Machine-tool builders need a wall-hung electric grease lubrication pump with a digital display. It feeds fluid grease (NLGI 000) through one line to resistance or progressive distributors, which let the line pressure fall by themselves. Once its run and rest times are set, it works unattended beside the machine, in oil mist and occasional coolant splashes, at 5 to 40 °C.

The operator must be able to read grease level, line pressure and pump state at a glance. The pump must prime itself after a refill, must not let the line drain back between runs, and must signal low grease to the machine through a dry contact. Twice a year a mechanic cleans the tank with hand tools, without undoing any wire or pipe.

This is a mid-priced product: buyers compare prices, but a dry slideway costs them far more than the pump. We machine, assemble and test in house. Around us are the usual suppliers: sheet-metal and welding shops, forges, foundries, plastics and rubber moulders, powder-metal and gear makers, spring winders, electronics assemblers, and stockists of motors and hydraulic fittings.

| Target | Limit |
|---|---|
| Volume | 8,000 a year |
| Size, without cable and line | 260 wide x 150 deep x 340 mm high |
| Mass, full | 6.5 kg at most |
| Grease at the full mark | 2.3 L or more |
| Left to pump at the low warning | 0.1 L or more |
| Delivery at 3.0 MPa | 130 mL/min or more |
| Highest relief setting | 4.5 MPa at most |
| Times | runs 5 to 600 s, rests 5 to 720 min; running 15 % of the time at most |
| Supply | 230 V, 50 Hz, earthed, to IEC 60204-1 |
| Wall | two M6 bolts, level, 189 mm apart, heads up to 12 mm |
| Grease line | 6 mm tube |
| Machine cable | six cores, 8 mm, in 15.8 mm corrugated conduit |

# The design

## What the line and the wall ask

130 mL/min at 3.0 MPa is only 6.5 W of hydraulic power, so cold grease and friction will size the motor. The relief valve has to open above 3.0 MPa and stay under 4.5. I set it at 3.5 MPa, stop its adjustment at 4.0, and design every pressure part for 4.0.

The tank must come off without undoing a wire or pipe. That decides the layout.

## Hanging the pump in its own grease

| Choice | Taken | Alternative | Why it loses |
|---|---|---|---|
| Moving the grease | gear pair at motor speed | one piston at 60 strokes a minute: 2.2 mL a stroke, 12 mm bore x 19 mm | 400 N at 3.5 MPa, plus a reduction gear and crank |
| Place of the pump | in the tank, under a fixed lid, motor above | beside the tank; with 80 mm for the motor, a 180 mm tank still holds enough | needs an opening below grease level, and cleaning breaks that joint |
| Low level | capacitive probe | float | a moving part that cold grease can hold up |
| Lid | one casting with its own grease gallery | sheet lid with a bolted port block | more pressure joints, and separate seats for motor and pump |

So a cast deck hangs on the wall and carries everything. The tank, 198 x 117 x 170 mm, hangs below it on four M5 screws. It is clear, so the level shows through its scale.

The deck's ears have keyholes leading into hooked slots. Full, the pump weighs about 5.6 kg. With its centre 66 mm from the wall and the bolts 34 mm above the skirt's lower edge, the bolts together pull 55 N x 66 / 34 = 107 N. At an ear's root that gives about 54 x 23 / (31 x 4.4² / 6) = 12 MPa, ignoring the ribs.

## Small teeth at 2,700 rpm

Two gears of module 0.5 with 17 teeth, 2.47 mm wide, move 2π x 0.5² x 17 x 2.47 = 66 mm³ a turn. At 2,700 rpm that is 178 mL/min, which leaves 48 mL/min for leakage.

Only close clearances seal the gears. They run in a 2.5 mm plate, so the total face play is 0.03 mm. With each width ground to ±0.004 mm it stays between 0.022 and 0.038 mm. The tips clear their pockets by 0.06 mm.

Pressure alone takes 3.5 MPa x 66 mm³ / 2π = 0.037 N m. With seal, bushes and drag I estimate 0.08 N m, and 0.12 at 5 °C. I choose a closed 0.14 N m motor rated for running 20 % of the time and also for 10 min at a stretch. The first rating alone, 20 % of a motor's usual 10 min cycle, would cover runs of 120 s, not 600 s.

At full load the motor takes 80 W and gives 0.14 x 283 = 40 W; the other 40 W heat it, 24 kJ in 600 s. Its 1.14 kg, at about 0.45 kJ/kg K, would warm by 24 / (1.14 x 0.45) = 47 K even if no heat left it. From 40 °C, with 15 K allowed for earlier runs, that makes 102 °C. Class F windings may reach 155 °C, so they can be 53 K hotter than the rest of the motor. The long run asks for these windings, not for a larger motor. The built-in capacitor needs a rating for this heat too; many end at 85 °C.

The timer's program isn't in the model yet. It must hold running to 15 %: it lengthens a rest that is set too short, and shows the new value. After 600 s the pump rests at least 57 min, and neither a reset nor a power cut shortens that.

The motor's fork has a V-shaped mouth that turns the pump shaft's tang into line as the motor is lowered. A 22 mm pilot centres the motor in the deck, and a 40 mm register below centres the pump column.

## One riser, three valves

Grease climbs a 7 mm bore in the column. Three valves open from it:

- **Check:** a 5 mm ball on a 3.5 mm seat keeps the line from draining back.
- **Air:** a light spring holds a ball 1 mm off its seat, so air leaves for the tank. Flowing grease should drag the ball shut.
- **Relief:** a 4 mm ball closes a 2.5 mm seat of 4.9 mm². The spring's 17 N gives 3.5 MPa. At 5 N/mm, a full turn of the M6 screw changes this by 1.0 MPa. Half a turn in from the 3.5 MPa setting, the screw's head, locknut and valve body meet, at 4.0 MPa.

A nylon tube, 6 x 3 mm, takes the grease to the deck's gallery, which feeds the gauge and the outlet.

## Keeping grease from the motor and splashes from the mains

A 5 mm overflow in the column starts 6 mm above the full mark and 16 mm below the motor's pilot. The motor stands on a ring seat of about 680 mm², which takes its heat into the deck.

The housing's roof separates the motor from the power board. Mains runs along the rear and 5 V along the front. The deck has an earth boss of its own. The cover has no openings but its two screw holes, and fits over a lip inside the seam. A film closes the front panel, with a clear pane behind its windows.

## Tools that 8,000 a year can pay for

| Pieces | Material | Process | What it asks |
|---|---|---|---|
| Tank | copolyester | injection moulding | 2.5 mm walls, 0.7° draft, a slide for the scale |
| Deck | aluminium A380 | die casting, machining, paint | draft, slides for the ears, stock on machined faces |
| Column | aluminium A356 | gravity die casting, machining | cored chamber, 1.2 mm of stock |
| Housing, cover | ABS V0 | injection moulding | draft; slides for the housing's side openings |
| Filler cap | PP | injection moulding | an unscrewing sleeve |
| Port, gear and suction plates | sintered steel | press, sinter, grind | one outline each, steps in the line of pressing |
| Gears | 16MnCr5 | hob, case-harden, grind | grinding stock |
| Shaft; coupling | C45; 11SMnPb30 | turn, mill; harden and grind the shaft | lead-ins |
| Valve bodies, adjusting screw | brass C360 | turn from hexagon bar | thread undercuts |
| Springs | spring steel | coil | room at full lift |
| Strainer | stainless steel 304 | stamp | round holes, wide webs |
| Overlay; pane and labels | PET | emboss and trim; die cut | low keys, round corners |
| Gaskets | rubber NBR | die cut | flat rings |
| Boards | FR4 | etch, solder | mains kept apart from 5 V |

The motor, gauge, probe, fittings, tube, seal, bushes, filter disc, gland, chain and fasteners are bought.

## Building from the deck outwards

1. Stack plates, shaft and gears on the column; add filter, strainer and valves.
2. Screw the pump under the deck, then fit the probe and earth tag.
3. Lower the motor; fit gauge and outlet.
4. Build boards, film and gland into the housing. Draw the leads up through its roof and screw it down.
5. Set and lock the relief valve while it can be reached.
6. Fit tank, cap and cover, then test.

## Check against the brief

| Target | Verdict |
|---|---|
| Volume | suits the chosen tooling; not costed |
| Size | met: 228 x 132 x 301 mm, with outlet nut and hanging chain; 39 mm of height is left for a longer motor |
| Mass | met: about 5.6 kg full; 0.9 kg is left for a heavier motor |
| Grease at full mark | met: about 2.6 L |
| Left at warning | to be tested: the probe ends 8 mm above the intake, which leaves about 0.15 L if it switches at its tip |
| Low-grease signal | not shown: the cable has three cores for a dry changeover contact, but its relay has yet to be chosen and drawn |
| Delivery | to be tested: 178 mL/min before leakage; if more than 48 leaks, the gears must be wider |
| Relief setting | to be tested: the stop is at 4.0 MPa with a nominal spring; the springs' spread and the rise at full flow come on top. Together they must stay within 0.5 MPa, or 2.5 N, so the spring's drawing must limit the spread to what the measured rise leaves |
| Times | three digits cover both ranges, the timer is to hold running to 15 %, and the motor is rated for 600 s at a stretch. Heating of motor and housing in repeated 600 s runs, at 15 % running and 40 °C, to be tested; if it calls for a longer motor, that will be heavier and dearer, and with only 7 mm free above it, the housing may have to grow too |
| Supply and earth | 230 V motor, deck earthed; IEC 60204-1 to be tested |
| Wall bolts | met: slots 189 mm apart, keyholes at least 12.5 mm |
| Line, cable, conduit | met: 6 mm fitting, 8 mm clip, gland for 15.8 mm conduit |
| Tank off by hand tools | met: four screws, no wire or pipe |
| Level, pressure and state in view | level and pressure met: clear tank and gauge; state not shown yet: the displays are drawn, but the lamps have only their holes and must be added |
| Priming, line held full, splashes | to be tested |

Weak spots:

- At 5 °C, 4.0 MPa and the least face play, I estimate 0.14 N m, all that the motor is rated for. Many capacitor motors give less at the start, so a cold start must be measured before release; if it fails, the motor must be stronger.
- About 0.5 L lies below the intake and cannot be pumped.
- The 0.15 L after the warning lasts about 50 s of pumping, so a long run can still draw air. The timer must be made to stop it first.
- Resetting the relief valve means taking the tank off, which needs about 150 mm free below. The 4.0 MPa stop works only with the locknut in place; the screw's head keeps it there until the screw is taken right out. Without the nut, the shoulder at the end of the valve body's M6 thread stops the screw only at almost 6 MPa; it must sit nearly 2 mm closer to the mouth.
- The filter's 0.12 mm mesh stops chips, but not grit as fine as the gear clearances. An endurance test has to show the wear.

design.py (build123d, millimetres) builds the pieces and their assembly, and ends with product, the parts list, where each made piece names the folder of its shop programs. Its other words: bodies: what moves as one, the first standing still; joins: how the copies of a body hold; joints: a tree, each at 0 in the pose drawn; after: joints that move first; holds_by: the pair that keeps a setting, or hand, or load; stops: copies that meet at the end of a range; couples: gears, screws, belts and cables; springs: their two ends; cables: drawn only; order: each copy with the way it comes from, and how far; show: about six seconds of the product at work; stands: false if it is held, hung or bolted down; mounted: what a wall, door or bench holds; comes_out: pulls right out; slack: loose by nature, but captive; in_place: wound, tied or threaded where it sits; yearly: how many are made in a year; spec: the ratings, loads, sizes and flows of such a product; harnesses: wires and cables with their ends, holds and runs, cut to length; fills: oil, gas, sand, potting or vacuum in a vessel, not drawn; tolerances: datums, sizes and fits that matter, by piece. Part 1 of 3:

FILE: design.py
from functools import cache
from math import acos, asin, cos, degrees, hypot, radians, sin, sqrt, tan

from build123d import *


UP, DOWN = (Align.CENTER, Align.CENTER, Align.MIN), (Align.CENTER, Align.CENTER, Align.MAX)
CUT = Mode.SUBTRACT


def polar(radius, angle):
    return radius * cos(radians(angle)), radius * sin(radians(angle))


def corners(x, y):
    return [(-x, -y), (-x, y), (x, y), (x, -y)]


def perched(ball, hole):
    """Height of a ball's centre over the rim of a hole."""
    return sqrt(ball**2 - hole**2) / 2


# Threads: diameter, pitch
M4, M6, M8, M8_FINE, M10_FINE, M16_FINE = (4, 0.7), (6, 1), (8, 1.25), (8, 1), (10, 1), (16, 1.5)
SCREW_HOLE = 4.5  # for M4
G1_8 = (9.73, 0.907)  # ISO 228 pipe thread
NECK_THREAD = (30, 2)

# Tank
TANK_W, TANK_D, TANK_H, TANK_WALL, TANK_DRAFT = 198, 117, 170, 2.5, 0.7
NOTCH, NOTCH_OUT_R, NOTCH_IN_R = 13, 5, 6
FOOT_D, FOOT_H, FEET = 9, 3, corners(79, 47)
TANK_SCREWS, TANK_BOSS_D, TANK_BOSS_H = corners(92, 52), 13.5, 22
INSERT_D, INSERT_L, INSERT_HOLE = 8, 10, 7.5
SCALE_X, SCALE_Z, SCALE_STEP, SCALE_TICKS, SCALE_LOW, SCALE_HIGH, TICK_W, TICK_DEPTH = -62, 44, 12.6, 8, 30, 143.5, 1.8, 0.7
GASKET_T, GASKET_W, RIB_INSET, RIB_W, RIB_H = 2, 3.5, 3.7, 2, 3.6
FILM_T = 0.28  # self-adhesive polyester
GREASE_LABEL, GREASE_LABEL_AT = (114, 95, 4), (20.5, 89)
INSPECTION_LABEL, INSPECTION_LABEL_AT = (44, 25, 3), (-28.5, 156.5)

# Deck; its origin is the middle of its top face
DECK_Z, DECK_W, DECK_D, DECK_R, DECK_T, SKIRT_H, SKIRT_T, DECK_DRAFT = 175, 204, 123, 10, 3.4, 11, 1.8, 2
WALL_Y, EAR_T, EAR_X, EAR_TOP, EAR_W = 66.5, 4, 112.5, 34.5, 31
HOOK_X, HOOK_D, HOOK_Z, SLOT_W, SLOT_Z, SLOT_L = 101, 13, 10.5, 7.5, 23, 13  # for M6 wall bolts
TANK_HOLE, HEAD_SEAT_D, HEAD_SEAT_DEPTH = 5.8, 11, 2
PLINTH_H = 11
NECK_AT, NECK_D, NECK_SEAT = (73, -22), 49, 5.5
SPOUT_D, NECK_H, NECK_BORE = 36, 16, NECK_THREAD[0] - NECK_THREAD[1]
GALLERY_Y, GALLERY_Z, GALLERY_W, OUTLET_X = 16.5, 4, 16, 103.5
INLET_X, INLET_Z = 49, -10.4
GAUGE_X, GAUGE_SEAT = 73, 18
EARTH_AT, MOUNT_AT, BOSS_H, WEEP_D = (30, 14), (-47, -35), 13, 3
STOCK, COLUMN_STOCK, FINE_STOCK = 0.6, 1.2, 0.1  # on cast faces that are machined, and on faces that are ground or reamed

# Housing and cover; their origins are the middles of their lower rims
HOUSING_X, HOUSING_W, HOUSING_D, HOUSING_H, HOUSING_R, HOUSING_WALL, HOUSING_DRAFT = -19.5, 124, 97, 91, 10, 3, 0.6
LUGS, LUG_D, LUG_H = [(0, -53), (-56.5, 53), (56.5, 53)], 10, 5
GLAND_Y, GLAND_Z = 25, 73
CLIP_X, CLIP_D, CLIP_W, CLIP_T, CLIP_LEGS, CLIP_REACH, SHELF_T = -42, 8, 10, 1.2, 2.6, 12, 2.6
CLIP_Z = GLAND_Z - CLIP_D / 2 - CLIP_T
RATING_LABEL, RATING_LABEL_AT = (44, 60, 1), (-10, 54.5)
HAZARD_LABEL, HAZARD_LABEL_AT = (24, 8, 32), (26, 26)
COVER_H, COVER_FALL, COVER_WALL, COVER_DRAFT, COVER_EDGE, BEVEL_Z, BEVEL_Y = 24.5, 2.5, 2.4, 3, 3, 8, 9
COVER_SCREWS, RECESS_W, RECESS_FLOOR = [(-55, 0), (55, 0)], 10, 3
LIP_W, LIP_H = 1.8, 2.5
TOP_SHRINK = HOUSING_H * tan(radians(HOUSING_DRAFT))
ROOF_Z, BOARD_POST, COVER_POST = HOUSING_H - 3, (6, 8.5, 2.3), (7, 12, 2.8)  # the wiring space's floor; diameter, length and pilot of the posts

# Front panel; its sizes count from the overlay's middle
PANEL_W, PANEL_H, PANEL_R, PANEL_Z, PANEL_DEPTH = 92, 68, 5, 49.5, FILM_T
WINDOW_W, WINDOW_H, WINDOW_R, WINDOWS = 31, 24, 2.5, [(-18.5, 11), (18.5, 11)]
PANE, PANE_T, PANE_AT = (74, 30, 4), 0.5, (0, WINDOWS[0][1])
DISPLAY_W, DISPLAY_H, DISPLAY_T, DISPLAYS = 30, 16, 7, [(x, 7.5) for x, _ in WINDOWS]
LAMPS = [(-11, 19.5), (18.5, 19.5)]
KEY_W, KEY_H, KEY_R, KEY_RISE, KEYS = 12, 10, 2, 0.6, [(18.6 * (k - 1.5), -15) for k in range(4)]
BOARD_T, BOARD_HOLE, SPACER_L, KEY_SWITCH_H, KEY_TRAVEL = 1.6, 3.2, 5, 8, 0.25
KEY_LEGS, LOCK_WASHER_T = corners(3.25, 2.25), 0.9
DISPLAY_BOARD, DISPLAY_SCREWS = (90, 66), corners(40.5, 27)
POWER_BOARD, POWER_Y, POWER_SCREWS, POWER_LIFT = (92, 62), -3, [(-42, -27), (-42, 8), (42, 27), (42, -27)], 3.5
POWER_REST = (-27, 26)  # bears the board under the mains terminals
TERMINAL_Y, TERMINAL_PITCH, EARTH_TERMINAL_X, MOTOR_TERMINAL_X, ALARM_TERMINAL_X = 25, 7.5, -32, -6, 17
PLUG_Y, LEVEL_PLUG_X, LINK_PLUG_X, LINK_PLUG = -26, -5, 11, (39.5, -5)

# Wiring; places count from the middle of the housing's roof
MAINS_HOLE, MAINS_HOLE_AT, HOLE_EDGE = (32, 11, 4), (-22, 35), 1
LEAD_HOLE, LEAD_HOLES = (9, 23, 3.5), [(-51, -30), (51, -30), (51, 30)]  # each passes a JST XH 6 housing
TIE_Y, TIE_BAR, TIE_SLOT = 39, 3, (4, 2, 0.5)  # for 2.5 mm cable ties
LEVEL_TIE, LINK_TIE, MOTOR_TIE, EARTH_TIE = (-33, -TIE_Y), (35, -TIE_Y), (28, TIE_Y), (0, TIE_Y)
MOUNT_W, MOUNT_H, MOUNT_T, MOUNT_REACH = 9.5, 7, 2, 9.5
TAG_T, TAG_L, TAG_BARREL = 0.75, 11.2, 3.3
GROMMET_BORE, GROMMET_HOLE, GROMMET_D, GROMMET_T = 6, 8, 11, 2
LINK_NETS, LEVEL_NETS = ["+5V", "GND", "MOTOR", "ALARM", "BUZZER", "LEVEL"], ["+5V", "LEVEL", "GND"]  # from pin 1 on

# Filler cap, gauge, outlet
CAP_D, CAP_H, CAP_WALL, CAP_RIM_D, CAP_RIM_H, CAP_RIBS, CAP_RIB_ANGLE, CAP_BOSS_D, CAP_BOSS_H = 42, 19, 2.5, 50, 5, 10, 30, 8.5, 22.5
VENT_AT = (2, 8)
CAP_Z = DECK_Z + NECK_SEAT + 0.85 * GASKET_T
GAUGE_D, GAUGE_C, GAUGE_FRONT, GAUGE_BACK = 46, 33.5, 12.5, 11.5
ELBOW_W, ELBOW_H, ELBOW_AXIS = 12, 18, 7
BEAD_D, LINKS, BEADS_ON_CAP, EYE_T, EYE_L = 3.2, 30, 3, 0.5, 10
EYE_CUP = Pos(EYE_L, 0, 2)

# Column; its origin is the middle of its foot
AXIS_X, AXIS_Y, FOOT_Z = -25, 7, 60
PUMP_D, COLUMN_H, SPIGOT_D, SPIGOT_H, SPIGOT_PLAY = 41, 111, 40, 3, 0.06
CHAMBER_D, CHAMBER_Z, COLUMN_SCREWS = 24, 68, [polar(16, a) for a in (45, 135, 225, 315)]
RISER, RISER_D, RISER_L, SEAT_D = (AXIS_Y - GALLERY_Y, GALLERY_Y - AXIS_Y), 7, 54, 3.5
PORT_BOSS_D, LEFT_FACE, RIGHT_FACE, RELIEF_Z, AIR_Z, CHECK_Z = 17, -22, 23, 11, 37, 53
CHECK_BORE, CHECK_DEPTH, DRAIN_D, DRAIN_L, DRAIN_Z = 6.5, 17, 5, 11, 92
CHECK_PASSAGE = RIGHT_FACE - RISER[0] - RISER_D / 4
SEAL_D, SEAL_W, SEAL_DEPTH, LEAD_IN = 14, 6, 7, 0.5
UPPER_BUSH, BUSH_FLANGE, LOWER_BUSH = (6, 10, 10), (14, 2), (4, 8, 8)

# Gear pump
PORT_T, GEAR_T, SUCTION_T = 15, 2.5, 12.5
MODULE, TEETH, BACKLASH, TIP_PLAY, FACE_PLAY, IDLER_ANGLE = 0.5, 17, 0.04, 0.12, 0.03, 205
WIDTH_BAND = 0.004  # plus or minus, on the ground widths that set the face play
CENTRES, TIP_D, KEYED_BORE, IDLER_BORE = MODULE * TEETH, MODULE * (TEETH + 2), 4, 4.04
POCKET_D = TIP_D + TIP_PLAY
IDLER, MESH = polar(CENTRES, IDLER_ANGLE), polar(CENTRES / 2, IDLER_ANGLE)
INLET = tuple(m + o for m, o in zip(MESH, polar(4, IDLER_ANGLE + 90)))
PUMP_SCREWS = [polar(15, IDLER_ANGLE + a) for a in (30, 150, 210, 330)]
DOWELS, DOWEL_D, DOWEL_DEPTH, PIN_D, TIGHT = [polar(15, IDLER_ANGLE + a) for a in (68, 248)], 3, 8, 4, 0.02
CHANNEL_W, BUSH_DEPTH, O_RING_SEAT, O_RING_DEPTH, SEAL_DRAIN = 4, 11, 10, 1.15, polar(6.3, IDLER_ANGLE + 43)
PIN_POCKET, TRAP_LAND, TRAP_GROOVE = 1.2, 1.4, (3, 1.5, 0.5)
SUMP_D, SUMP_DEPTH, GAUZE_D, GAUZE_T = 19, 4, 22, 1
STRAINER_T, STRAINER_HOLE, STRAINER_HOLES = 0.5, 5, [(0, 0), *[polar(6.5, 60 * k) for k in range(6)]]
GEAR_Z = FOOT_Z - PORT_T - GEAR_T
SHAFT_D, JOURNAL_D, JOURNAL_L, SHAFT_L, FLAT_X, FLAT_L, TANG_T, TANG_L = 5.95, 3.96, 14.3, 97, 1.5, 2.8, 2.8, 9
SHAFT_LEAD = (0.6, 1.5)
COUPLING_D, COUPLING_L, COUPLING_BORE, SOCKET_L, SET_SCREW_Z = 14, 28, 6.03, 11, 23
FORK_W, FORK_L, FORK_MOUTH = 3, 8.5, 6

# Valves; each body's origin is the middle of its sealing face
RELIEF_AF, RELIEF_L, AIR_AF, AIR_L, LOCK_NUT_H = 12, 21, 14, 6.5, 5.2
ADJUSTER_AF, ADJUSTER_HEAD, ADJUSTER_L = 10, 4, 12
RELIEF_STUD, RELIEF_BORE, RELIEF_DEPTH, RELIEF_SEAT, SPILL_Z, ADJUSTER_TAP = 9.6, 5, 19, 2.5, 3.5, 8.5
ADJUSTER_GAP = 0.5  # under the screw's head, which meets the nut at 40 bar
AIR_STUD, AIR_THREAD_L, AIR_BORE, AIR_DEPTH, AIR_POCKET_Z, AIR_OUTLET, AIR_PIN_D = 11, 7.5, 5.5, 7.5, 3.5, 2, 1.5
BALL_D, RELIEF_BALL_D, BALL_LIFT, RING_T, UNDERCUT_W = 5, 4, 1, 1, 1.6
RELIEF_COIL, CHECK_COIL, AIR_COIL = (3.1, 0.7), (4, 0.4), (2.7, 0.25)  # bore and wire of the springs
TUBE_D, TUBE_BORE, TUBE_BEND, FITTING_L, FITTING_STUD, TUBE_IN = 6, 3, 27, 18, 8, 10
POINT, JIG_POINT = 1 / tan(radians(70)), 1 / tan(radians(59))  # heights of 140 and 118 degree drill points for each mm of radius
RELIEF_BALL = RELIEF_L - RELIEF_DEPTH - (RELIEF_BORE - RELIEF_SEAT) / 2 * POINT + perched(RELIEF_BALL_D, RELIEF_SEAT)
CHECK_BALL = -CHECK_DEPTH - (CHECK_BORE - SEAT_D) / 2 * POINT + perched(BALL_D, SEAT_D)
AIR_BALL = AIR_DEPTH - AIR_STUD + (AIR_BORE - SEAT_D) / 2 * POINT - perched(BALL_D, SEAT_D) - BALL_LIFT
AIR_PIN_Z, ADJUSTER_Z = AIR_BALL - (BALL_D + AIR_PIN_D) / 2, RELIEF_L + LOCK_NUT_H + ADJUSTER_GAP
RELIEF_SPRING = RELIEF_BALL + perched(RELIEF_BALL_D, RELIEF_COIL[0]), ADJUSTER_Z - ADJUSTER_L  # the heights of each spring's ends
CHECK_SPRING = CHECK_BALL + perched(BALL_D, CHECK_COIL[0]), RING_T - FITTING_STUD
AIR_SPRING = AIR_BALL + perched(BALL_D, AIR_COIL[0]), AIR_POCKET_Z

# Motor, frame 70; its origin is the middle of its flange's face, with the shaft pointing down
MOTOR_LIFT, MOTOR_D, MOTOR_H, FLANGE_T, MOTOR_SCREWS = 6, 70, 68, 7, corners(29, 29)
PILOT_D, PILOT_L, MOTOR_SHAFT_D, MOTOR_SHAFT_L, MOTOR_FLAT, CAPACITOR_BOX = 22, 15, 6, 32, 2.5, (42, 28, 15)
COUPLING_Z = DECK_Z + MOTOR_LIFT - MOTOR_SHAFT_L + SOCKET_L - COUPLING_L

# Level probe
LEVEL_AT, LEVEL_D, LEVEL_L, LEVEL_TIP_D, LEVEL_TIP_L = (-28.5, -35), 19, 134, 12, 28
LEVEL_STUD, LEVEL_CABLE_D = 12, 3

TANK_LEAN, HOUSING_LEAN = tan(radians(TANK_DRAFT)), tan(radians(HOUSING_DRAFT))
TANK_FRONT = Location((0, -TANK_D / 2 + TANK_H * TANK_LEAN, 0), (90 + TANK_DRAFT, 0, 0))
PANEL = Location((0, -HOUSING_D / 2 + PANEL_Z * HOUSING_LEAN, PANEL_Z), (90 - HOUSING_DRAFT, 0, 0)) * Pos(0, 0, -PANEL_DEPTH)
LEFT_WALL = Location((-HOUSING_W / 2, 0, 0), (0, HOUSING_DRAFT - 90, 0)) * Rot(0, 0, -90)
RELIEF_PORT, AIR_PORT = (Location((LEFT_FACE, RISER[1], z), (0, -90, 0)) for z in (RELIEF_Z, AIR_Z))
CHECK_PORT = Location((RIGHT_FACE, RISER[1], CHECK_Z), (0, 90, 0))
INLET_PORT = Location((INLET_X, GALLERY_Y, INLET_Z), (180, 0, 0))
GAUGE_PORT = Location((GAUGE_X, GALLERY_Y, GAUGE_SEAT))
OUTLET_PORT = Location((OUTLET_X, GALLERY_Y, GALLERY_Z), (0, 90, 0))
WEEP = Location((HOUSING_X, HOUSING_D / 2 + 1, WEEP_D / 2 + 0.1), (-90, 0, 0))
PORT_L, INLET_L, PIPE_L, RELIEF_PORT_L, TAP_L, DECK_TAP_L = 9, 10.5, 10, 10, 10.5, 9.4  # thread lengths


def turned(*profile):
    """A solid of revolution about z, from (radius, z) points."""
    with BuildPart() as solid:
        with BuildSketch(Plane.XZ):
            Polygon(*profile, align=None)
        revolve(axis=Axis.Z)
    return solid.part


def drilled(d, depth, point=POINT):
    return turned((0, 0), (d / 2, 0), (d / 2, -depth), (0, -depth - point * d / 2))


def core_of(thread, length):
    """Diameter and depth of the hole that is drilled for a thread."""
    return round(thread[0] - thread[1] + 0.01, 1), length + 2 * thread[1]


def tapped(thread, length, point=POINT):
    d, depth = core_of(thread, length)
    return turned((0, 0), (thread[0] / 2, 0), (thread[0] / 2, -length), (d / 2, -length), (d / 2, -depth), (0, -depth - point * d / 2))


def cone(d, height, draft):
    """A drafted boss or core pin of diameter d at z = 0; a negative height points down."""
    return turned((0, 0), (d / 2, 0), (d / 2 - abs(height) * tan(radians(draft)), height), (0, height))


# ---- Tank


def tank_outline(inset):
    w, d = TANK_W - 2 * inset, TANK_D - 2 * inset
    with BuildSketch() as outline:
        Rectangle(w, d - 2 * NOTCH)
        Rectangle(w - 2 * NOTCH, d)
        fillet([v for v in outline.vertices() if abs(v.X) < w / 2 - 1 and abs(v.Y) < d / 2 - 1], NOTCH_IN_R + min(inset, TANK_WALL))
        fillet([v for v in outline.vertices() if abs(v.X) > w / 2 - 0.01 or abs(v.Y) > d / 2 - 0.01], NOTCH_OUT_R - min(inset, TANK_WALL))
    return outline.sketch


def tank_body(inset):
    floor, rim = FOOT_H + inset, tank_outline(inset)
    foot = Pos(0, 0, floor) * tank_outline(inset + (TANK_H - floor) * TANK_LEAN)
    with BuildPart() as body:
        loft([foot, Pos(0, 0, TANK_H) * rim], ruled=True)
        fillet(body.edges().group_by(Axis.Z)[0], 2.8 - inset * 0.7)
    return body.part


@cache
def make_tank():
    with BuildPart() as tank:
        add(tank_body(0))
        with Locations([(x, y, TANK_H) for x, y in TANK_SCREWS]):
            add(cone(TANK_BOSS_D, -TANK_BOSS_H, 1))
        with BuildSketch(Plane.XY.offset(TANK_H)):  # webs that tie the bosses to the corners
            with Locations(corners(TANK_SCREWS[2][0] - 2, TANK_SCREWS[2][1] - 2)):
                Rectangle(11, 11)
        extrude(amount=-TANK_BOSS_H, taper=1)
        add(tank_body(TANK_WALL), mode=CUT)
        with Locations([(x, y, TANK_H) for x, y in TANK_SCREWS]):
            Cylinder(INSERT_HOLE / 2, TANK_BOSS_H - TANK_WALL, align=DOWN, mode=CUT)
        with Locations([(x, y, FOOT_H + 1) for x, y in FEET]):
            add(turned((2, 0), (FOOT_D / 2, 0), (FOOT_D / 2 - 0.5, -FOOT_H - 1), (2.4, -FOOT_H - 1)))
        with BuildSketch(TANK_FRONT):  # level scale, a tick for each quarter litre
            with Locations((SCALE_X, SCALE_Z - SCALE_STEP / 2)):
                Rectangle(TICK_W, SCALE_TICKS * SCALE_STEP, align=(Align.CENTER, Align.MIN))
            for k in range(SCALE_TICKS):
                with Locations((SCALE_X, SCALE_Z + k * SCALE_STEP)):
                    Rectangle(13 if k % 2 else 5, TICK_W, align=(Align.MIN, Align.CENTER))
            with Locations([(SCALE_X + x, z) for x in (-10.5, 10.5) for z in (SCALE_LOW, SCALE_HIGH)]):
                Rectangle(4, TICK_W)
        extrude(amount=-TICK_DEPTH, mode=CUT)
    return tank.part


def make_tank_gasket():  # self-adhesive
    with BuildPart() as gasket:
        with BuildSketch():
            add(tank_outline(0))
            add(tank_outline(GASKET_W), mode=CUT)
        extrude(amount=GASKET_T)
    return gasket.part


def make_label(width, height, radius, thickness=FILM_T):
    with BuildPart() as label:
        with BuildSketch():
            RectangleRounded(width, height, radius)
        extrude(amount=thickness)
    return label.part


def make_inspection_label():
    width, height, radius = INSPECTION_LABEL
    with BuildPart() as label:
        with BuildSketch() as diamond:
            Polygon((width / 2, 0), (0, height / 2), (-width / 2, 0), (0, -height / 2))
            fillet(diamond.vertices(), radius)
        extrude(amount=FILM_T)
    return label.part


def make_hazard_label():
    width, strip, height = HAZARD_LABEL
    with BuildPart() as label:
        with BuildSketch() as sign:
            Polygon((-width / 2, 0), (width / 2, 0), (width / 2, strip), (0, height), (-width / 2, strip), align=None)
            fillet(sign.vertices(), 1.5)
        extrude(amount=FILM_T)
    return label.part


# ---- Deck


def housing_outline(inset):
    with BuildSketch() as outline:
        RectangleRounded(HOUSING_W - 2 * inset, HOUSING_D - 2 * inset, HOUSING_R - inset)
    return outline.sketch


def lug(x, y, height, draft):
    """A round-nosed lug on the front or rear wall, standing on z = 0."""
    with BuildPart() as nose:
        with BuildSketch():
            SlotCenterToCenter(10, LUG_D, rotation=90)
        extrude(amount=height, taper=draft)
    return Pos(x, y - 5 * y / abs(y)) * nose.part


def hook_slots():
    """The keyhole and slot of both ears, as the cores that form them."""
    with BuildPart() as cores:
        with BuildSketch(Plane.XZ.offset(-WALL_Y)):
            with Locations((-HOOK_X, (HOOK_Z + SLOT_Z) / 2)):
                SlotCenterToCenter(SLOT_Z - HOOK_Z, SLOT_W, rotation=90)
            with Locations((SLOT_L / 2 - HOOK_X, SLOT_Z)):
                SlotCenterToCenter(SLOT_L, SLOT_W)
            with Locations((-HOOK_X, HOOK_Z)):
                Circle(HOOK_D / 2)
        core = extrude(amount=EAR_T + 0.5, taper=3)
        add(Pos(2 * HOOK_X - SLOT_L, 0) * core)
    return cores.part


def gallery_core():
    return OUTLET_PORT * cone(8, INLET_X - OUTLET_X - 2, 1)


@cache
def deck_casting():
    x, y, under = DECK_W / 2, DECK_D / 2, -DECK_T
    with BuildPart() as deck:
        with BuildSketch(Plane.XY.offset(-SKIRT_H)) as plan:
            Polygon((-x, -y), (x, -y), (x, y), (EAR_X - 2, y), (EAR_X - 2, y + 10), (2 - EAR_X, y + 10), (2 - EAR_X, y), (-x, y), align=None)
            fillet(plan.vertices().group_by(Axis.Y)[0], DECK_R)
            fillet([v for v in plan.vertices().group_by(Axis.Y)[-2] if abs(v.X) < x + 1], 6)
        extrude(amount=SKIRT_H, taper=DECK_DRAFT)
        fillet([e for e in deck.edges().group_by(Axis.Z)[-1] if e.center().Y < y + 1], 2)
        split(bisect_by=Plane.XZ.offset(-WALL_Y))

        with BuildPart(mode=Mode.PRIVATE) as ear:
            with BuildSketch(Plane.XZ.offset(-WALL_Y)) as side:
                Polygon((EAR_X, -SKIRT_H), (EAR_X - 1.2, EAR_TOP), (EAR_X - EAR_W, EAR_TOP), (EAR_X - EAR_W - 24, under + 1), (EAR_X - EAR_W - 23, -SKIRT_H), align=None)
                fillet(side.vertices().group_by(Axis.Y)[-1].sort_by(Axis.X)[-1], 3)
                fillet(side.vertices().group_by(Axis.Y)[-1].sort_by(Axis.X)[0], 10)
            extrude(amount=EAR_T + 1)
            split(bisect_by=Plane((0, WALL_Y - EAR_T - 0.4, 0), z_dir=(0, 1, -tan(radians(1)))))
            for rib_x in (HOOK_X - 3, HOOK_X - 16):
                with BuildSketch(Plane.XY.offset(-1)):
                    with Locations((rib_x, WALL_Y - 2)):
                        Rectangle(2.4, 8, align=(Align.CENTER, Align.MAX))
                with BuildSketch(Plane.XY.offset(3)):
                    with Locations((rib_x, WALL_Y - 2.5)):
                        Rectangle(1.6, 2.5, align=(Align.CENTER, Align.MAX))
                loft()
        add([ear.part, mirror(ear.part, Plane.YZ, mode=Mode.PRIVATE)])

        with BuildPart(mode=Mode.PRIVATE) as plinth:
            foot = PLINTH_H * tan(radians(DECK_DRAFT))
            extrude(housing_outline(-foot), PLINTH_H, taper=DECK_DRAFT)
            add([lug(*at, PLINTH_H, 1.5) for at in LUGS])
            extrude(Pos(0, 0, PLINTH_H) * housing_outline(HOUSING_WALL - 0.5), -PLINTH_H, taper=3, mode=CUT)
        add(Pos(HOUSING_X, 0) * plinth.part)

        with BuildSketch(Plane.YZ.offset(OUTLET_X)):  # the gallery's hump
            with Locations((GALLERY_Y, GALLERY_Z)):
                Circle(GALLERY_W / 2)
                Trapezoid(GALLERY_W + 1, GALLERY_Z + SKIRT_H, 88.1, align=(Align.CENTER, Align.MAX))
        extrude(amount=HOUSING_X + HOUSING_W / 2 - 1.2 - OUTLET_X)
        extrude(Pos(HOUSING_X, 0, PLINTH_H) * housing_outline(-0.3), 2, taper=-3, mode=CUT)
        with Locations((GAUGE_X, GALLERY_Y, GALLERY_Z + 2)):
            add(cone(GALLERY_W - 0.2, GAUGE_SEAT - GALLERY_Z - 2, 1.5))
        with BuildSketch(Plane.XY.offset(-SKIRT_H)) as room:
            Polygon((SKIRT_T - x, SKIRT_T - y), (x - SKIRT_T, SKIRT_T - y), (x - SKIRT_T, WALL_Y - 3), (SKIRT_T - x, WALL_Y - 3), align=None)
            fillet(room.vertices(), DECK_R - SKIRT_T)
        extrude(amount=SKIRT_H - DECK_T, taper=3, mode=CUT)

        with BuildPart(mode=Mode.PRIVATE) as rib:  # keeps the gasket on the tank's rim
            extrude(tank_outline(RIB_INSET), RIB_H, dir=(0, 0, -1), taper=2)
            extrude(Pos(0, 0, -RIB_H) * tank_outline(RIB_INSET + RIB_W), RIB_H, taper=2, mode=CUT)
        add(Pos(0, 0, under) * rib.part)
        with Locations(NECK_AT):
            r, spout, bore = NECK_D / 2, SPOUT_D / 2, (NECK_BORE - STOCK) / 2
            add(turned((0, -1), (r + 0.2, -1), (r, NECK_SEAT), (spout + 0.2, NECK_SEAT), (spout - 0.2, NECK_H), (0, NECK_H)))
            add(turned((0, under), (spout + 1.6, under), (spout + 1.3, NECK_SEAT - 3), (bore, NECK_SEAT - 3), (bore - 0.4, NECK_H), (0, NECK_H)), mode=CUT)
        with Locations([(x, y, -1) for x, y in TANK_SCREWS]):  # pads that bear on the inserts
            add(cone(HEAD_SEAT_D + 0.6, TANK_H - DECK_Z + 1, 3))
        with Locations(TANK_SCREWS):
            add(cone(HEAD_SEAT_D, -HEAD_SEAT_DEPTH, 5), mode=CUT)
        with Locations([(AXIS_X + x, AXIS_Y + y) for x, y in MOTOR_SCREWS]):
            add([cone(9, MOTOR_LIFT, 1.5), cone(9, -8, 1.5)])
        with Locations((AXIS_X, AXIS_Y)):  # a seat that carries the motor's heat into the deck
            add(turned((28, 0), (32, 0), (31.8, MOTOR_LIFT), (28.2, MOTOR_LIFT)))
        with Locations(EARTH_AT, MOUNT_AT):
            add(cone(9, BOSS_H, 1.5))
        with Locations((AXIS_X, AXIS_Y, under)):
            add(turned((0, 0), (23.5, 0), (23.3, -3), (19.6, -3), (19.4, -1.2), (0, -1.2)))  # register for the column
            add(Pos(0, 0, -1.2) * cone(PILOT_D - STOCK, DECK_T + 1.2, 3), mode=CUT)
        with Locations((INLET_X, GALLERY_Y, under)):
            add(cone(GALLERY_W, INLET_Z - STOCK - under, 2))
        with Locations(INLET_PORT * Pos(0, 0, STOCK), GAUGE_PORT):
            add(cone(8, -9, 3), mode=CUT)
        with Locations([(HOUSING_X + x, y, PLINTH_H) for x, y in LUGS]):
            add(cone(3, -DECK_TAP_L, 1.5), mode=CUT)
        add([hook_slots(), gallery_core()], mode=CUT)
    return deck.part


REGISTER_Z = FOOT_Z + COLUMN_H - DECK_Z
DECK_TAPS = [(HOUSING_X + x, y, PLINTH_H) for x, y in LUGS] + [(AXIS_X + x, AXIS_Y + y, MOTOR_LIFT) for x, y in MOTOR_SCREWS] + [(*EARTH_AT, BOSS_H), (*MOUNT_AT, BOSS_H)]


@cache
def make_deck():
    with BuildPart() as deck:
        add(deck_casting())
        with Locations((AXIS_X, AXIS_Y, REGISTER_Z)):
            Cylinder(SPIGOT_D / 2, 5, align=DOWN, mode=CUT)
            Cylinder(PILOT_D / 2, 10, mode=CUT)
            with Locations(COLUMN_SCREWS):
                Cylinder(SCREW_HOLE / 2, 10, mode=CUT)
        with Locations([(x, y, -2) for x, y in TANK_SCREWS]):
            Cylinder(TANK_HOLE / 2, 10, mode=CUT)
        with Locations(LEVEL_AT):
            Cylinder(8.5 / 2, 10, mode=CUT)
        with Locations((*NECK_AT, NECK_H)):
            Cylinder(NECK_THREAD[0] / 2, NECK_H, align=DOWN, mode=CUT)
        with Locations(WEEP):  # drains the plinth toward the wall
            Cylinder(WEEP_D / 2, 2 * HOUSING_WALL, align=DOWN, mode=CUT)
        with Locations(DECK_TAPS):
            add(tapped(M4, DECK_TAP_L, JIG_POINT), mode=CUT)
        with Locations(INLET_PORT):
            Cylinder(GALLERY_W / 2 + 1, 1, align=UP, mode=CUT)
            add(tapped(M10_FINE, INLET_L), mode=CUT)
        with Locations(GAUGE_PORT, OUTLET_PORT):  # G1/8 ports
            add(tapped(G1_8, PIPE_L, JIG_POINT), mode=CUT)
    return deck.part


# ---- Housing, cover, overlay, boards


def housing_body(inset, height):
    with BuildPart() as body:
        extrude(housing_outline(inset), height, taper=HOUSING_DRAFT)
    return body.part


def panel_core():
    """The overlay's recess and all the holes in it."""
    with BuildPart() as core:
        with BuildSketch():
            RectangleRounded(PANEL_W + 0.6, PANEL_H + 0.6, PANEL_R + 0.3)
        extrude(amount=2)
        with BuildSketch():
            with Locations(PANE_AT):
                RectangleRounded(PANE[0] + 0.4, PANE[1] + 0.4, PANE[2] + 0.2)
        extrude(amount=-PANE_T)
        with BuildSketch():
            with Locations(DISPLAYS):
                RectangleRounded(DISPLAY_W + 1.2, DISPLAY_H + 1.2, 0.8)
            with Locations(LAMPS):
                Circle(1.8)
            with Locations(KEYS):  # room for the film to flex
                RectangleRounded(KEY_W + 4, KEY_H + 4, KEY_R + 2)
            with Locations(DISPLAY_SCREWS):
                Circle(1.7)
        extrude(amount=PANEL_DEPTH - HOUSING_WALL - 0.2, taper=2)
        with Locations(DISPLAY_SCREWS):
            add(cone(6.72, -1.8, 45), mode=Mode.ADD)
    return PANEL * core.part


def gland_core():
    return LEFT_WALL * Pos(-GLAND_Y, GLAND_Z, 1) * cone(M16_FINE[0] + 0.7, -HOUSING_WALL - 1.2, 2)


LIP_INSET = TOP_SHRINK + COVER_WALL + 0.1
WELL_X, WELL_Y = (LIP_INSET + LIP_W + 0.2 - HOUSING_W / 2, CLIP_X + 11), (GLAND_Y - 7, HOUSING_D / 2 - LIP_INSET - LIP_W - 0.2)


def cable_well():
    """Opens the wiring space down to the gland and the cable's clip."""
    with BuildPart() as well:
        with BuildSketch(Plane.XY.offset(ROOF_Z)):
            with Locations((WELL_X[0], WELL_Y[0])):
                RectangleRounded(WELL_X[1] - WELL_X[0], WELL_Y[1] - WELL_Y[0], 5, align=Align.MIN)
        extrude(amount=CLIP_Z - ROOF_Z, taper=HOUSING_DRAFT)
    return well.part


@cache
def make_housing():
    ceiling = ROOF_Z - HOUSING_WALL
    with BuildPart() as housing:
        add(housing_body(0, HOUSING_H))
        add([lug(*at, LUG_H, 1.5) for at in LUGS])
        add(housing_body(HOUSING_WALL, ceiling), mode=CUT)
        fillet(housing.edges().filter_by_position(Axis.Z, ceiling - 0.1, ceiling + 0.1), 1)
        extrude(Pos(0, 0, ROOF_Z) * housing_outline(TOP_SHRINK + HOUSING_WALL + 0.4), HOUSING_H - ROOF_Z, taper=-2, mode=CUT)
        with Locations(LUGS):
            add(Pos(0, 0, LUG_H) * cone(4.6, -LUG_H, 1), mode=CUT)
        with BuildSketch(Plane.XY.offset(ceiling)):  # wire openings, rounded where the wires turn onto the roof
            with Locations(MAINS_HOLE_AT):
                RectangleRounded(*MAINS_HOLE)
            with Locations(LEAD_HOLES):
                RectangleRounded(*LEAD_HOLE)
        extrude(amount=HOUSING_WALL, taper=1, mode=CUT)
        fillet(housing.edges(Select.LAST).group_by(Axis.Z)[-1], HOLE_EDGE)
        with BuildSketch(Plane.XY.offset(ceiling)):  # a bar between two slots for each cable tie
            with Locations(LEVEL_TIE, LINK_TIE, MOTOR_TIE, EARTH_TIE), GridLocations(1, TIE_BAR + TIE_SLOT[1], 1, 2):
                RectangleRounded(*TIE_SLOT)
        extrude(amount=HOUSING_WALL, taper=1, mode=CUT)
        with BuildSketch(Plane.XY.offset(ROOF_Z)):  # a shelf for the cable's clip
            with Locations((CLIP_X, WELL_Y[0] - SHELF_T)):
                Rectangle(CLIP_W + 0.5, HOUSING_D / 2 - HOUSING_WALL - WELL_Y[0] + SHELF_T + 1, align=(Align.CENTER, Align.MIN))
        extrude(amount=CLIP_Z - SHELF_T - ROOF_Z, taper=HOUSING_DRAFT)
        add(cable_well(), mode=CUT)
        with Locations((CLIP_X, GLAND_Y + CLIP_REACH, CLIP_Z)):
            add(cone(COVER_POST[0], -COVER_POST[1], 1))
            Cylinder(COVER_POST[2] / 2, COVER_POST[1], align=DOWN, mode=CUT)
        for places, (d, length, pilot) in (([(x, POWER_Y + y, ROOF_Z + POWER_LIFT) for x, y in POWER_SCREWS], BOARD_POST), ([(x, y, HOUSING_H) for x, y in COVER_SCREWS], COVER_POST)):
            with Locations(places):  # screw posts
                add(turned((0, 0), (d / 2, 0), (d / 2 + 0.2, -5), (d / 2 - 0.1, -length), (0, -length)))
                Cylinder(pilot / 2, length, align=DOWN, mode=CUT)
        with Locations((*POWER_REST, ROOF_Z)):
            add(cone(3, POWER_LIFT, 2))
        with BuildSketch(Plane.XY.offset(ROOF_Z)):  # a lip that places the cover and stops splashes at the seam
            add(housing_outline(LIP_INSET))
            add(housing_outline(LIP_INSET + LIP_W), mode=CUT)
            Rectangle(HOUSING_W, RECESS_W + 2 * COVER_WALL + 1, mode=CUT)
        extrude(amount=HOUSING_H + LIP_H - ROOF_Z, taper=3)
        add([panel_core(), gland_core()], mode=CUT)
    return housing.part


def cover_body(inset):
    edge = HOUSING_D / 2 - TOP_SHRINK - BEVEL_Z * tan(radians(COVER_DRAFT))
    bevel = Plane((0, -edge, BEVEL_Z), z_dir=(0, COVER_H - BEVEL_Z, -BEVEL_Y))
    crown = Plane((0, BEVEL_Y - edge, COVER_H), z_dir=(0, -tan(radians(COVER_FALL)), -1))
    with BuildPart() as body:
        extrude(housing_outline(TOP_SHRINK + inset), COVER_H + 2, taper=COVER_DRAFT)
        split(bisect_by=bevel.offset(inset))
        split(bisect_by=crown.offset(inset))
        with BuildSketch(Plane.XY.offset(COVER_H)):  # screw recesses
            with Locations([(x + 5 * x / abs(x), y) for x, y in COVER_SCREWS]):
                SlotCenterToCenter(10, RECESS_W + 2 * inset)
        extrude(amount=RECESS_FLOOR - COVER_H - 2 * inset, taper=2, mode=CUT)
        if not inset:
            top, slope = (body.faces().filter_by(plane)[0] for plane in (crown, bevel))
            fillet({e for e in top.edges() + slope.edges() if e.center().Z > BEVEL_Z + 0.5}, COVER_EDGE)
    return body.part


@cache
def make_cover():
    with BuildPart() as cover:
        add(cover_body(0))
        add(cover_body(COVER_WALL), mode=CUT)
        with Locations(COVER_SCREWS):
            Cylinder(2, RECESS_FLOOR, align=UP, mode=CUT)
    return cover.part


def overlay_outline():
    with BuildSketch() as outline:
        RectangleRounded(PANEL_W, PANEL_H, PANEL_R)
        with Locations(WINDOWS):  # the clear pane behind the film closes them
            RectangleRounded(WINDOW_W, WINDOW_H, WINDOW_R, mode=CUT)
    return outline.sketch


def key_domes():
    with BuildPart() as domes:
        with BuildSketch():
            with Locations(KEYS):
                RectangleRounded(KEY_W + 2 * KEY_RISE, KEY_H + 2 * KEY_RISE, KEY_R + KEY_RISE)
        extrude(amount=KEY_RISE, taper=45)
    return domes.part


def make_overlay():
    with BuildPart() as overlay:
        extrude(overlay_outline(), FILM_T)
        add(Pos(0, 0, FILM_T) * key_domes())
        add(key_domes(), mode=CUT)
    return overlay.part


def make_pane():
    return make_label(*PANE, PANE_T)


def make_board(size, screws):
    with BuildPart() as board:
        with BuildSketch():
            Rectangle(*size)
            with Locations(screws):
                Circle(BOARD_HOLE / 2, mode=CUT)
        extrude(amount=BOARD_T)
    return board.part


def make_display_board():
    with BuildPart() as board:
        add(make_board(DISPLAY_BOARD, DISPLAY_SCREWS))
        with Locations(KEYS), Locations(KEY_LEGS):
            Cylinder(0.55, BOARD_T, align=UP, mode=CUT)
    return board.part


def make_power_board():
    return make_board(POWER_BOARD, POWER_SCREWS)


# ---- Filler cap


@cache
def make_cap():
    r, rim, skirt, plug, roof = CAP_D / 2, CAP_RIM_D / 2, SPOUT_D / 2 + 0.4, NECK_THREAD[0] / 2, CAP_H - CAP_WALL
    with BuildPart() as cap:
        with BuildSketch(Plane.XZ) as section:
            Polygon((0, 0), (rim, 0), (rim - 0.2, CAP_RIM_H), (r + 0.2, CAP_RIM_H), (r - 0.2, CAP_H - 1), (CAP_BOSS_D / 2, CAP_H), (CAP_BOSS_D / 2 - 0.2, CAP_BOSS_H), (0, CAP_BOSS_H), align=None)
            fillet([v for v in section.vertices() if v.Y == CAP_H - 1], 3.5)
            fillet([v for v in section.vertices() if v.X == rim - 0.2], 1.2)
        revolve(axis=Axis.Z)
        with BuildPart(mode=Mode.PRIVATE) as rib:
            with BuildSketch(Plane.XZ) as side:
                Polygon((r - 9, CAP_RIM_H - 1), (r + 1.6, CAP_RIM_H - 1), (r + 0.9, CAP_H), (r - 9, CAP_H - 1), align=None)
                fillet(side.vertices().sort_by(Axis.Y)[-1], 4.5)
            extrude(amount=2, both=True)
            fillet([e for e in rib.edges() if abs(e.center().Y) > 1 and e.center().X > r - 8 and e.center().Z > CAP_RIM_H], 1.9)
        with PolarLocations(0, CAP_RIBS, CAP_RIB_ANGLE):
            add(rib.part)
        add(turned((plug - 0.8, 0), (r + 0.6, 0), (r + 0.4, 2), (skirt + 0.2, 2), (skirt, roof - 3), (skirt - 2, roof - 1), (plug, roof - 1), (plug, 0.8)), mode=CUT)  # round the threaded plug
        add(turned((0, 0), (plug - 2.8, 0), (plug - 3.1, roof - 0.8), (3.6, roof - 0.2), (3.4, roof - 5), (0, roof - 5)), mode=CUT)
        with Locations((0, 0, CAP_BOSS_H)):
            Cylinder(1.4, 9.5, align=DOWN, mode=CUT)
        with Locations((*VENT_AT, roof)):
            Cylinder(0.75, 8, mode=CUT)
    return cap.part


def make_ring(bore, outside, height):
    with BuildPart() as ring:
        Cylinder(outside / 2, height, align=UP)
        Cylinder(bore / 2, height, align=UP, mode=CUT)
    return ring.part


def make_cap_gasket():
    return make_ring(SPOUT_D + 0.5, CAP_RIM_D, GASKET_T)


# ---- Column and gear pump


def chamber_core():
    with BuildPart() as core:
        with Locations((0, 0, COLUMN_H + COLUMN_STOCK)):
            add(cone(CHAMBER_D, CHAMBER_Z - COLUMN_H - COLUMN_STOCK, 1.5))
        fillet(core.edges().group_by(Axis.Z)[0], 2)
    return core.part


@cache
def column_casting():
    with BuildPart() as column:
        with Locations((0, 0, -COLUMN_STOCK)):
            Cylinder(PUMP_D / 2, COLUMN_H + 2 * COLUMN_STOCK, align=UP)
        for port, face in ((RELIEF_PORT, -LEFT_FACE), (AIR_PORT, -LEFT_FACE), (CHECK_PORT, RIGHT_FACE)):
            with Locations(port * Pos(0, 0, COLUMN_STOCK)):
                add(cone(PORT_BOSS_D, -face, -2))
        add(chamber_core(), mode=CUT)
    return column.part


@cache
def make_column():
    with BuildPart() as column:
        add(column_casting())
        with Locations((0, 0, COLUMN_H), Rot(180, 0, 0)):
            Cylinder(PUMP_D, 2 * COLUMN_STOCK, align=UP, mode=CUT)
        with Locations((0, 0, COLUMN_H - SPIGOT_H)):
            add(make_ring(SPIGOT_D - SPIGOT_PLAY, PUMP_D + 1, SPIGOT_H), mode=CUT)
        with Locations([(x, y, COLUMN_H) for x, y in COLUMN_SCREWS] + [Location((x, y, 0), (180, 0, 0)) for x, y in PUMP_SCREWS]):
            add(tapped(M4, TAP_L), mode=CUT)
        seal, bush = SEAL_D / 2, UPPER_BUSH[1] / 2  # their seats, each with a lead-in
        add(turned((0, 0), (seal + LEAD_IN, 0), (seal, LEAD_IN * sqrt(3)), (seal, SEAL_DEPTH), (bush, SEAL_DEPTH), (bush, CHAMBER_Z - LEAD_IN), (bush + LEAD_IN, CHAMBER_Z), (0, CHAMBER_Z)), mode=CUT)
        with Locations([Location((x, y, 0), (180, 0, 0)) for x, y in DOWELS]):
            add(drilled(DOWEL_D, DOWEL_DEPTH), mode=CUT)
        with Locations(Location((*RISER, 0), (180, 0, 0))):
            add(drilled(RISER_D, RISER_L), mode=CUT)
        with Locations(RELIEF_PORT, AIR_PORT, CHECK_PORT):
            Cylinder(PORT_BOSS_D / 2 + 1, 2 * COLUMN_STOCK, align=UP, mode=CUT)
        with Locations(RELIEF_PORT):
            add(tapped(M8_FINE, RELIEF_PORT_L), mode=CUT)
        with Locations(AIR_PORT, CHECK_PORT):
            add(tapped(M10_FINE, PORT_L), mode=CUT)
        with Locations(CHECK_PORT):
            add([drilled(CHECK_BORE, CHECK_DEPTH), drilled(SEAT_D, CHECK_PASSAGE)], mode=CUT)
        with Locations(Location((PUMP_D / 2, 0, DRAIN_Z), (0, 90, 0))):  # an overflow between the full level and the motor
            add(drilled(DRAIN_D, DRAIN_L), mode=CUT)
    return column.part


def plate_outline():
    with BuildSketch() as outline:
        Circle(PUMP_D / 2)
        with Locations(PUMP_SCREWS):
            Circle(SCREW_HOLE / 2, mode=CUT)
    return outline.sketch


def port_plate_outline(stock=0):
    with BuildSketch() as outline:
        add(plate_outline())
        Circle(JOURNAL_D / 2 + 0.2, mode=CUT)
        with Locations(RISER):
            Circle(CHANNEL_W / 2, mode=CUT)
        with Locations(SEAL_DRAIN):  # leads what leaks past the bush back to the suction side
            Circle(1, mode=CUT)
        with Locations(IDLER):
            Circle((PIN_D - TIGHT) / 2 - stock, mode=CUT)
        with Locations(DOWELS):
            Circle((DOWEL_D - TIGHT) / 2 - stock, mode=CUT)
    return outline.sketch


def trap_grooves():
    """They let out the grease that is shut in between meshing teeth; one pair of teeth always seals on the land."""
    length, width, depth = TRAP_GROOVE
    with BuildPart() as grooves:
        with Locations(Location((*MESH, depth), (0, 0, IDLER_ANGLE + 90))), GridLocations(TRAP_LAND + length, 1, 2, 1):
            Box(length, width, depth + FINE_STOCK, align=DOWN)
    return grooves.part


def make_port_plate():
    with BuildPart() as plate:
        extrude(port_plate_outline(), PORT_T)
        add(trap_grooves(), mode=CUT)
        with Locations((0, 0, PORT_T)):
            Cylinder(LOWER_BUSH[1] / 2, BUSH_DEPTH, align=DOWN, mode=CUT)
            with Locations(RISER):
                Cylinder(O_RING_SEAT / 2, O_RING_DEPTH, align=DOWN, mode=CUT)
    return plate.part


def gear_plate_outline(stock=0):
    with BuildSketch() as outline:
        add(plate_outline())
        with Locations((0, 0), IDLER):
            Circle(POCKET_D / 2 - stock, mode=CUT)
        SlotCenterPoint([(a + b) / 2 for a, b in zip(INLET, RISER)], RISER, CHANNEL_W, mode=CUT)  # suction and pressure channel
        with Locations(DOWELS):
            Circle(DOWEL_D / 2 - stock, mode=CUT)
    return outline.sketch


def make_gear_plate():
    with BuildPart() as plate:
        extrude(gear_plate_outline(), GEAR_T)
    return plate.part


def suction_plate_outline():
    with BuildSketch() as outline:
        add(plate_outline())
        with Locations(INLET):
            Circle(CHANNEL_W / 2 + 0.25, mode=CUT)
        Circle(1.5, mode=CUT)  # keeps pressure off the shaft's end
    return outline.sketch


def gauze_seat():
    return Cylinder(GAUZE_D / 2 + 0.1, GAUZE_T, align=UP, mode=Mode.PRIVATE)


def pin_pocket():
    """The stub pin ends in it, so that it carries the whole gear and cannot hold the plate off."""
    return Pos(*IDLER, SUCTION_T - PIN_POCKET) * Cylinder(PIN_D / 2 + 0.2, PIN_POCKET + FINE_STOCK, align=UP, mode=Mode.PRIVATE)


def make_suction_plate():
    with BuildPart() as plate:
        extrude(suction_plate_outline(), SUCTION_T)
        Cylinder(SUMP_D / 2, SUMP_DEPTH, align=UP, mode=CUT)
        add([gauze_seat(), pin_pocket()], mode=CUT)
    return plate.part


def make_strainer():  # holds and guards the gauze
    with BuildPart() as strainer:
        with BuildSketch():
            add(plate_outline())
            with Locations(STRAINER_HOLES):
                Circle(STRAINER_HOLE / 2, mode=CUT)
        extrude(amount=STRAINER_T)
    return strainer.part


def gear_bore(keyed):
    with BuildSketch() as bore:
        Circle((KEYED_BORE if keyed else IDLER_BORE) / 2)
        if keyed:
            split(bisect_by=Plane.YZ.offset(FLAT_X + 0.03), keep=Keep.BOTTOM)
    return bore.sketch


def make_gear(keyed):
    """Involute teeth, 20 degrees, with one tooth on +x."""
    base, root, tip = CENTRES / 2 * cos(radians(20)), CENTRES / 2 - 1.25 * MODULE, TIP_D / 2
    involute = lambda r: degrees(tan(acos(base / r)) - acos(base / r))
    half = lambda r: 90 / TEETH - degrees(BACKLASH / 2 / CENTRES) + involute(CENTRES / 2) - involute(r)
    radii = [base + (tip - base) * (k / 4) ** 1.5 for k in range(5)]
    with BuildSketch(mode=Mode.PRIVATE) as tooth:
        with BuildLine():
            for side in (-1, 1):
                Line((0, 0), polar(base, side * half(base)))
                Spline([polar(r, side * half(r)) for r in radii])
            ThreePointArc(polar(tip, -half(tip)), (tip, 0), polar(tip, half(tip)))
        make_face()
    with BuildPart() as gear:
        with BuildSketch():
            Circle(root)
            with PolarLocations(0, TEETH):
                add(tooth.sketch)
            add(gear_bore(keyed), mode=CUT)
        extrude(amount=GEAR_T - FACE_PLAY)
    return gear.part

def make_drive_gear():
    return make_gear(True)


def make_idler_gear():
    return make_gear(False)


def make_pump_shaft():
    r, j = SHAFT_D / 2, JOURNAL_D / 2
    with BuildPart() as shaft:
        add(turned((0, 0), (j - 0.3, 0), (j, 0.3), (j, JOURNAL_L), (r - 0.3, JOURNAL_L), (r, JOURNAL_L + 0.8), (r, SHAFT_L - SHAFT_LEAD[1]), (r - SHAFT_LEAD[0], SHAFT_L), (0, SHAFT_L)))
        with Locations((FLAT_X, 0)):
            Box(2, SHAFT_D, FLAT_L, align=(Align.MIN, Align.CENTER, Align.MIN), mode=CUT)
        with Locations((0, 0, SHAFT_L)), GridLocations(TANG_T + SHAFT_D, 1, 2, 1):
            Box(SHAFT_D, SHAFT_D + 1, TANG_L, align=DOWN, mode=CUT)
    return shaft.part


def make_coupling():
    with BuildPart() as coupling:
        Cylinder(COUPLING_D / 2, COUPLING_L, align=UP)
        chamfer(coupling.edges().group_by(Axis.Z)[-1], 0.5)
        with Locations((0, 0, COUPLING_L)):
            Cylinder(COUPLING_BORE / 2, SOCKET_L, align=DOWN, mode=CUT)
        Box(FORK_W, COUPLING_D, FORK_L, align=UP, mode=CUT)
        with BuildSketch(Plane.XZ):  # the mouth turns the tang into line as the motor is lowered
            Polygon((-FORK_MOUTH / 2, 0), (FORK_MOUTH / 2, 0), (0, FORK_MOUTH / 2), align=None)
        extrude(amount=COUPLING_D, both=True, mode=CUT)
        with Locations(Location((0, 0, SET_SCREW_Z), (0, 90, 0))):
            Cylinder(M4[0] / 2, COUPLING_D, align=UP, mode=CUT)
    return coupling.part


def hexagon(across, z, height):
    with BuildPart() as prism:
        with BuildSketch(Plane.XY.offset(z)):
            RegularPolygon(across / 2, 6, major_radius=False)
        extrude(amount=height)
    return prism.part


def undercut(thread):
    return thread[0] - 1.4 * thread[1]


def valve_blank(across, length, thread, thread_l, stud):
    """A hexagon with a threaded stud, which may go on as a plain nose."""
    r, root, corner = thread[0] / 2, undercut(thread) / 2, across / 2 + 1.2
    nose = [(root, -stud)] * (stud > thread_l)
    with BuildPart() as blank:
        add(hexagon(across, -stud, stud + length))
        add(turned((0, -stud), *nose, (root, -thread_l), (r, r - root - thread_l), (r, -UNDERCUT_W), (root, -UNDERCUT_W), (root, 0), (corner, 0), (corner, length - 1.2), (corner - 1.2, length), (0, length)), mode=Mode.INTERSECT)
    return blank.part


def make_relief_body():
    with BuildPart() as body:
        add(valve_blank(RELIEF_AF, RELIEF_L, M8_FINE, RELIEF_STUD, RELIEF_STUD))
        with Locations((0, 0, RELIEF_L)):
            add([drilled(RELIEF_BORE, RELIEF_DEPTH), drilled(RELIEF_SEAT, RELIEF_L + RELIEF_STUD)], mode=CUT)
            Cylinder(M6[0] / 2, ADJUSTER_TAP, align=DOWN, mode=CUT)
        with Locations(Location((0, 0, SPILL_Z), (90, 0, 0))):
            Cylinder(RELIEF_SEAT / 2, RELIEF_AF, mode=CUT)
    return body.part


def make_adjusting_screw():
    """Its thread ends in an undercut, so that the lock nut runs right up to the head."""
    return valve_blank(ADJUSTER_AF, ADJUSTER_HEAD, M6, ADJUSTER_L, ADJUSTER_L)


def make_air_valve_body():
    """A light spring keeps the ball off its seat, so that air leaves the pump; flowing grease shuts it."""
    with BuildPart() as body:
        add(valve_blank(AIR_AF, AIR_L, M10_FINE, AIR_THREAD_L, AIR_STUD))
        with Locations(Location((0, 0, -AIR_STUD), (180, 0, 0))):
            add([drilled(AIR_BORE, AIR_DEPTH), drilled(AIR_OUTLET, AIR_STUD + AIR_L)], mode=CUT)
            Cylinder(SEAT_D / 2, AIR_STUD + AIR_POCKET_Z, align=DOWN, mode=CUT)
        with Locations(Location((0, 0, AIR_PIN_Z), (90, 0, 0))):
            Cylinder(AIR_PIN_D / 2, AIR_AF, mode=CUT)
    return body.part


def make_spring(coil, ends):
    return make_ring(coil[0], coil[0] + 2 * coil[1], ends[1] - ends[0])


def make_relief_spring():
    return make_spring(RELIEF_COIL, RELIEF_SPRING)


def make_check_spring():
    return make_spring(CHECK_COIL, CHECK_SPRING)


def make_air_valve_spring():
    return make_spring(AIR_COIL, AIR_SPRING)


# ---- Bought parts


def make_pan_screw(d, length, head, height, pointed=False):
    tip = (0.3, 0.8 * d) if pointed else (0.38 * d, 0.12 * d)
    with BuildPart() as screw:
        add(turned((0, -length), (tip[0], -length), (d / 2, tip[1] - length), (d / 2, 0), (head / 2, 0), (head / 2, height), (0, height)))
        fillet(screw.edges().group_by(Axis.Z)[-1], 0.55 * height)
        with Locations((0, 0, height)), PolarLocations(0, 2, angular_range=180):
            Box(0.5 * head, 0.12 * head, 0.6 * height, align=DOWN, mode=CUT)
    return screw.part


def make_socket_screw(d, length, key, head=()):
    with BuildPart() as screw:
        add(turned((0, -length), (0.38 * d, -length), (d / 2, 0.12 * d - length), *(head or [(d / 2, 0)]), (0, head[-1][1] if head else 0)))
        add(hexagon(key, head[-1][1] if head else 0, -0.4 * d), mode=CUT)
    return screw.part


def make_nut(d, across, height):
    with BuildPart() as nut:
        add(hexagon(across, 0, height))
        Cylinder(d / 2, height, align=UP, mode=CUT)
    return nut.part


def make_spacer():
    with BuildPart() as spacer:
        Cylinder(0.59 * 5.5, SPACER_L, align=UP)
        chamfer(spacer.edges().filter_by(GeomType.CIRCLE), 0.08 * 5.5)
        add(Rot(0, 0, 30) * make_nut(3, 5.5, SPACER_L), mode=Mode.INTERSECT)
    return spacer.part


def make_flanged_bush():
    (bore, outside, length), (flange, t) = UPPER_BUSH, BUSH_FLANGE
    return turned((bore / 2, t), (flange / 2, t), (flange / 2, 0), (outside / 2, 0), (outside / 2, t - length), (bore / 2, t - length))
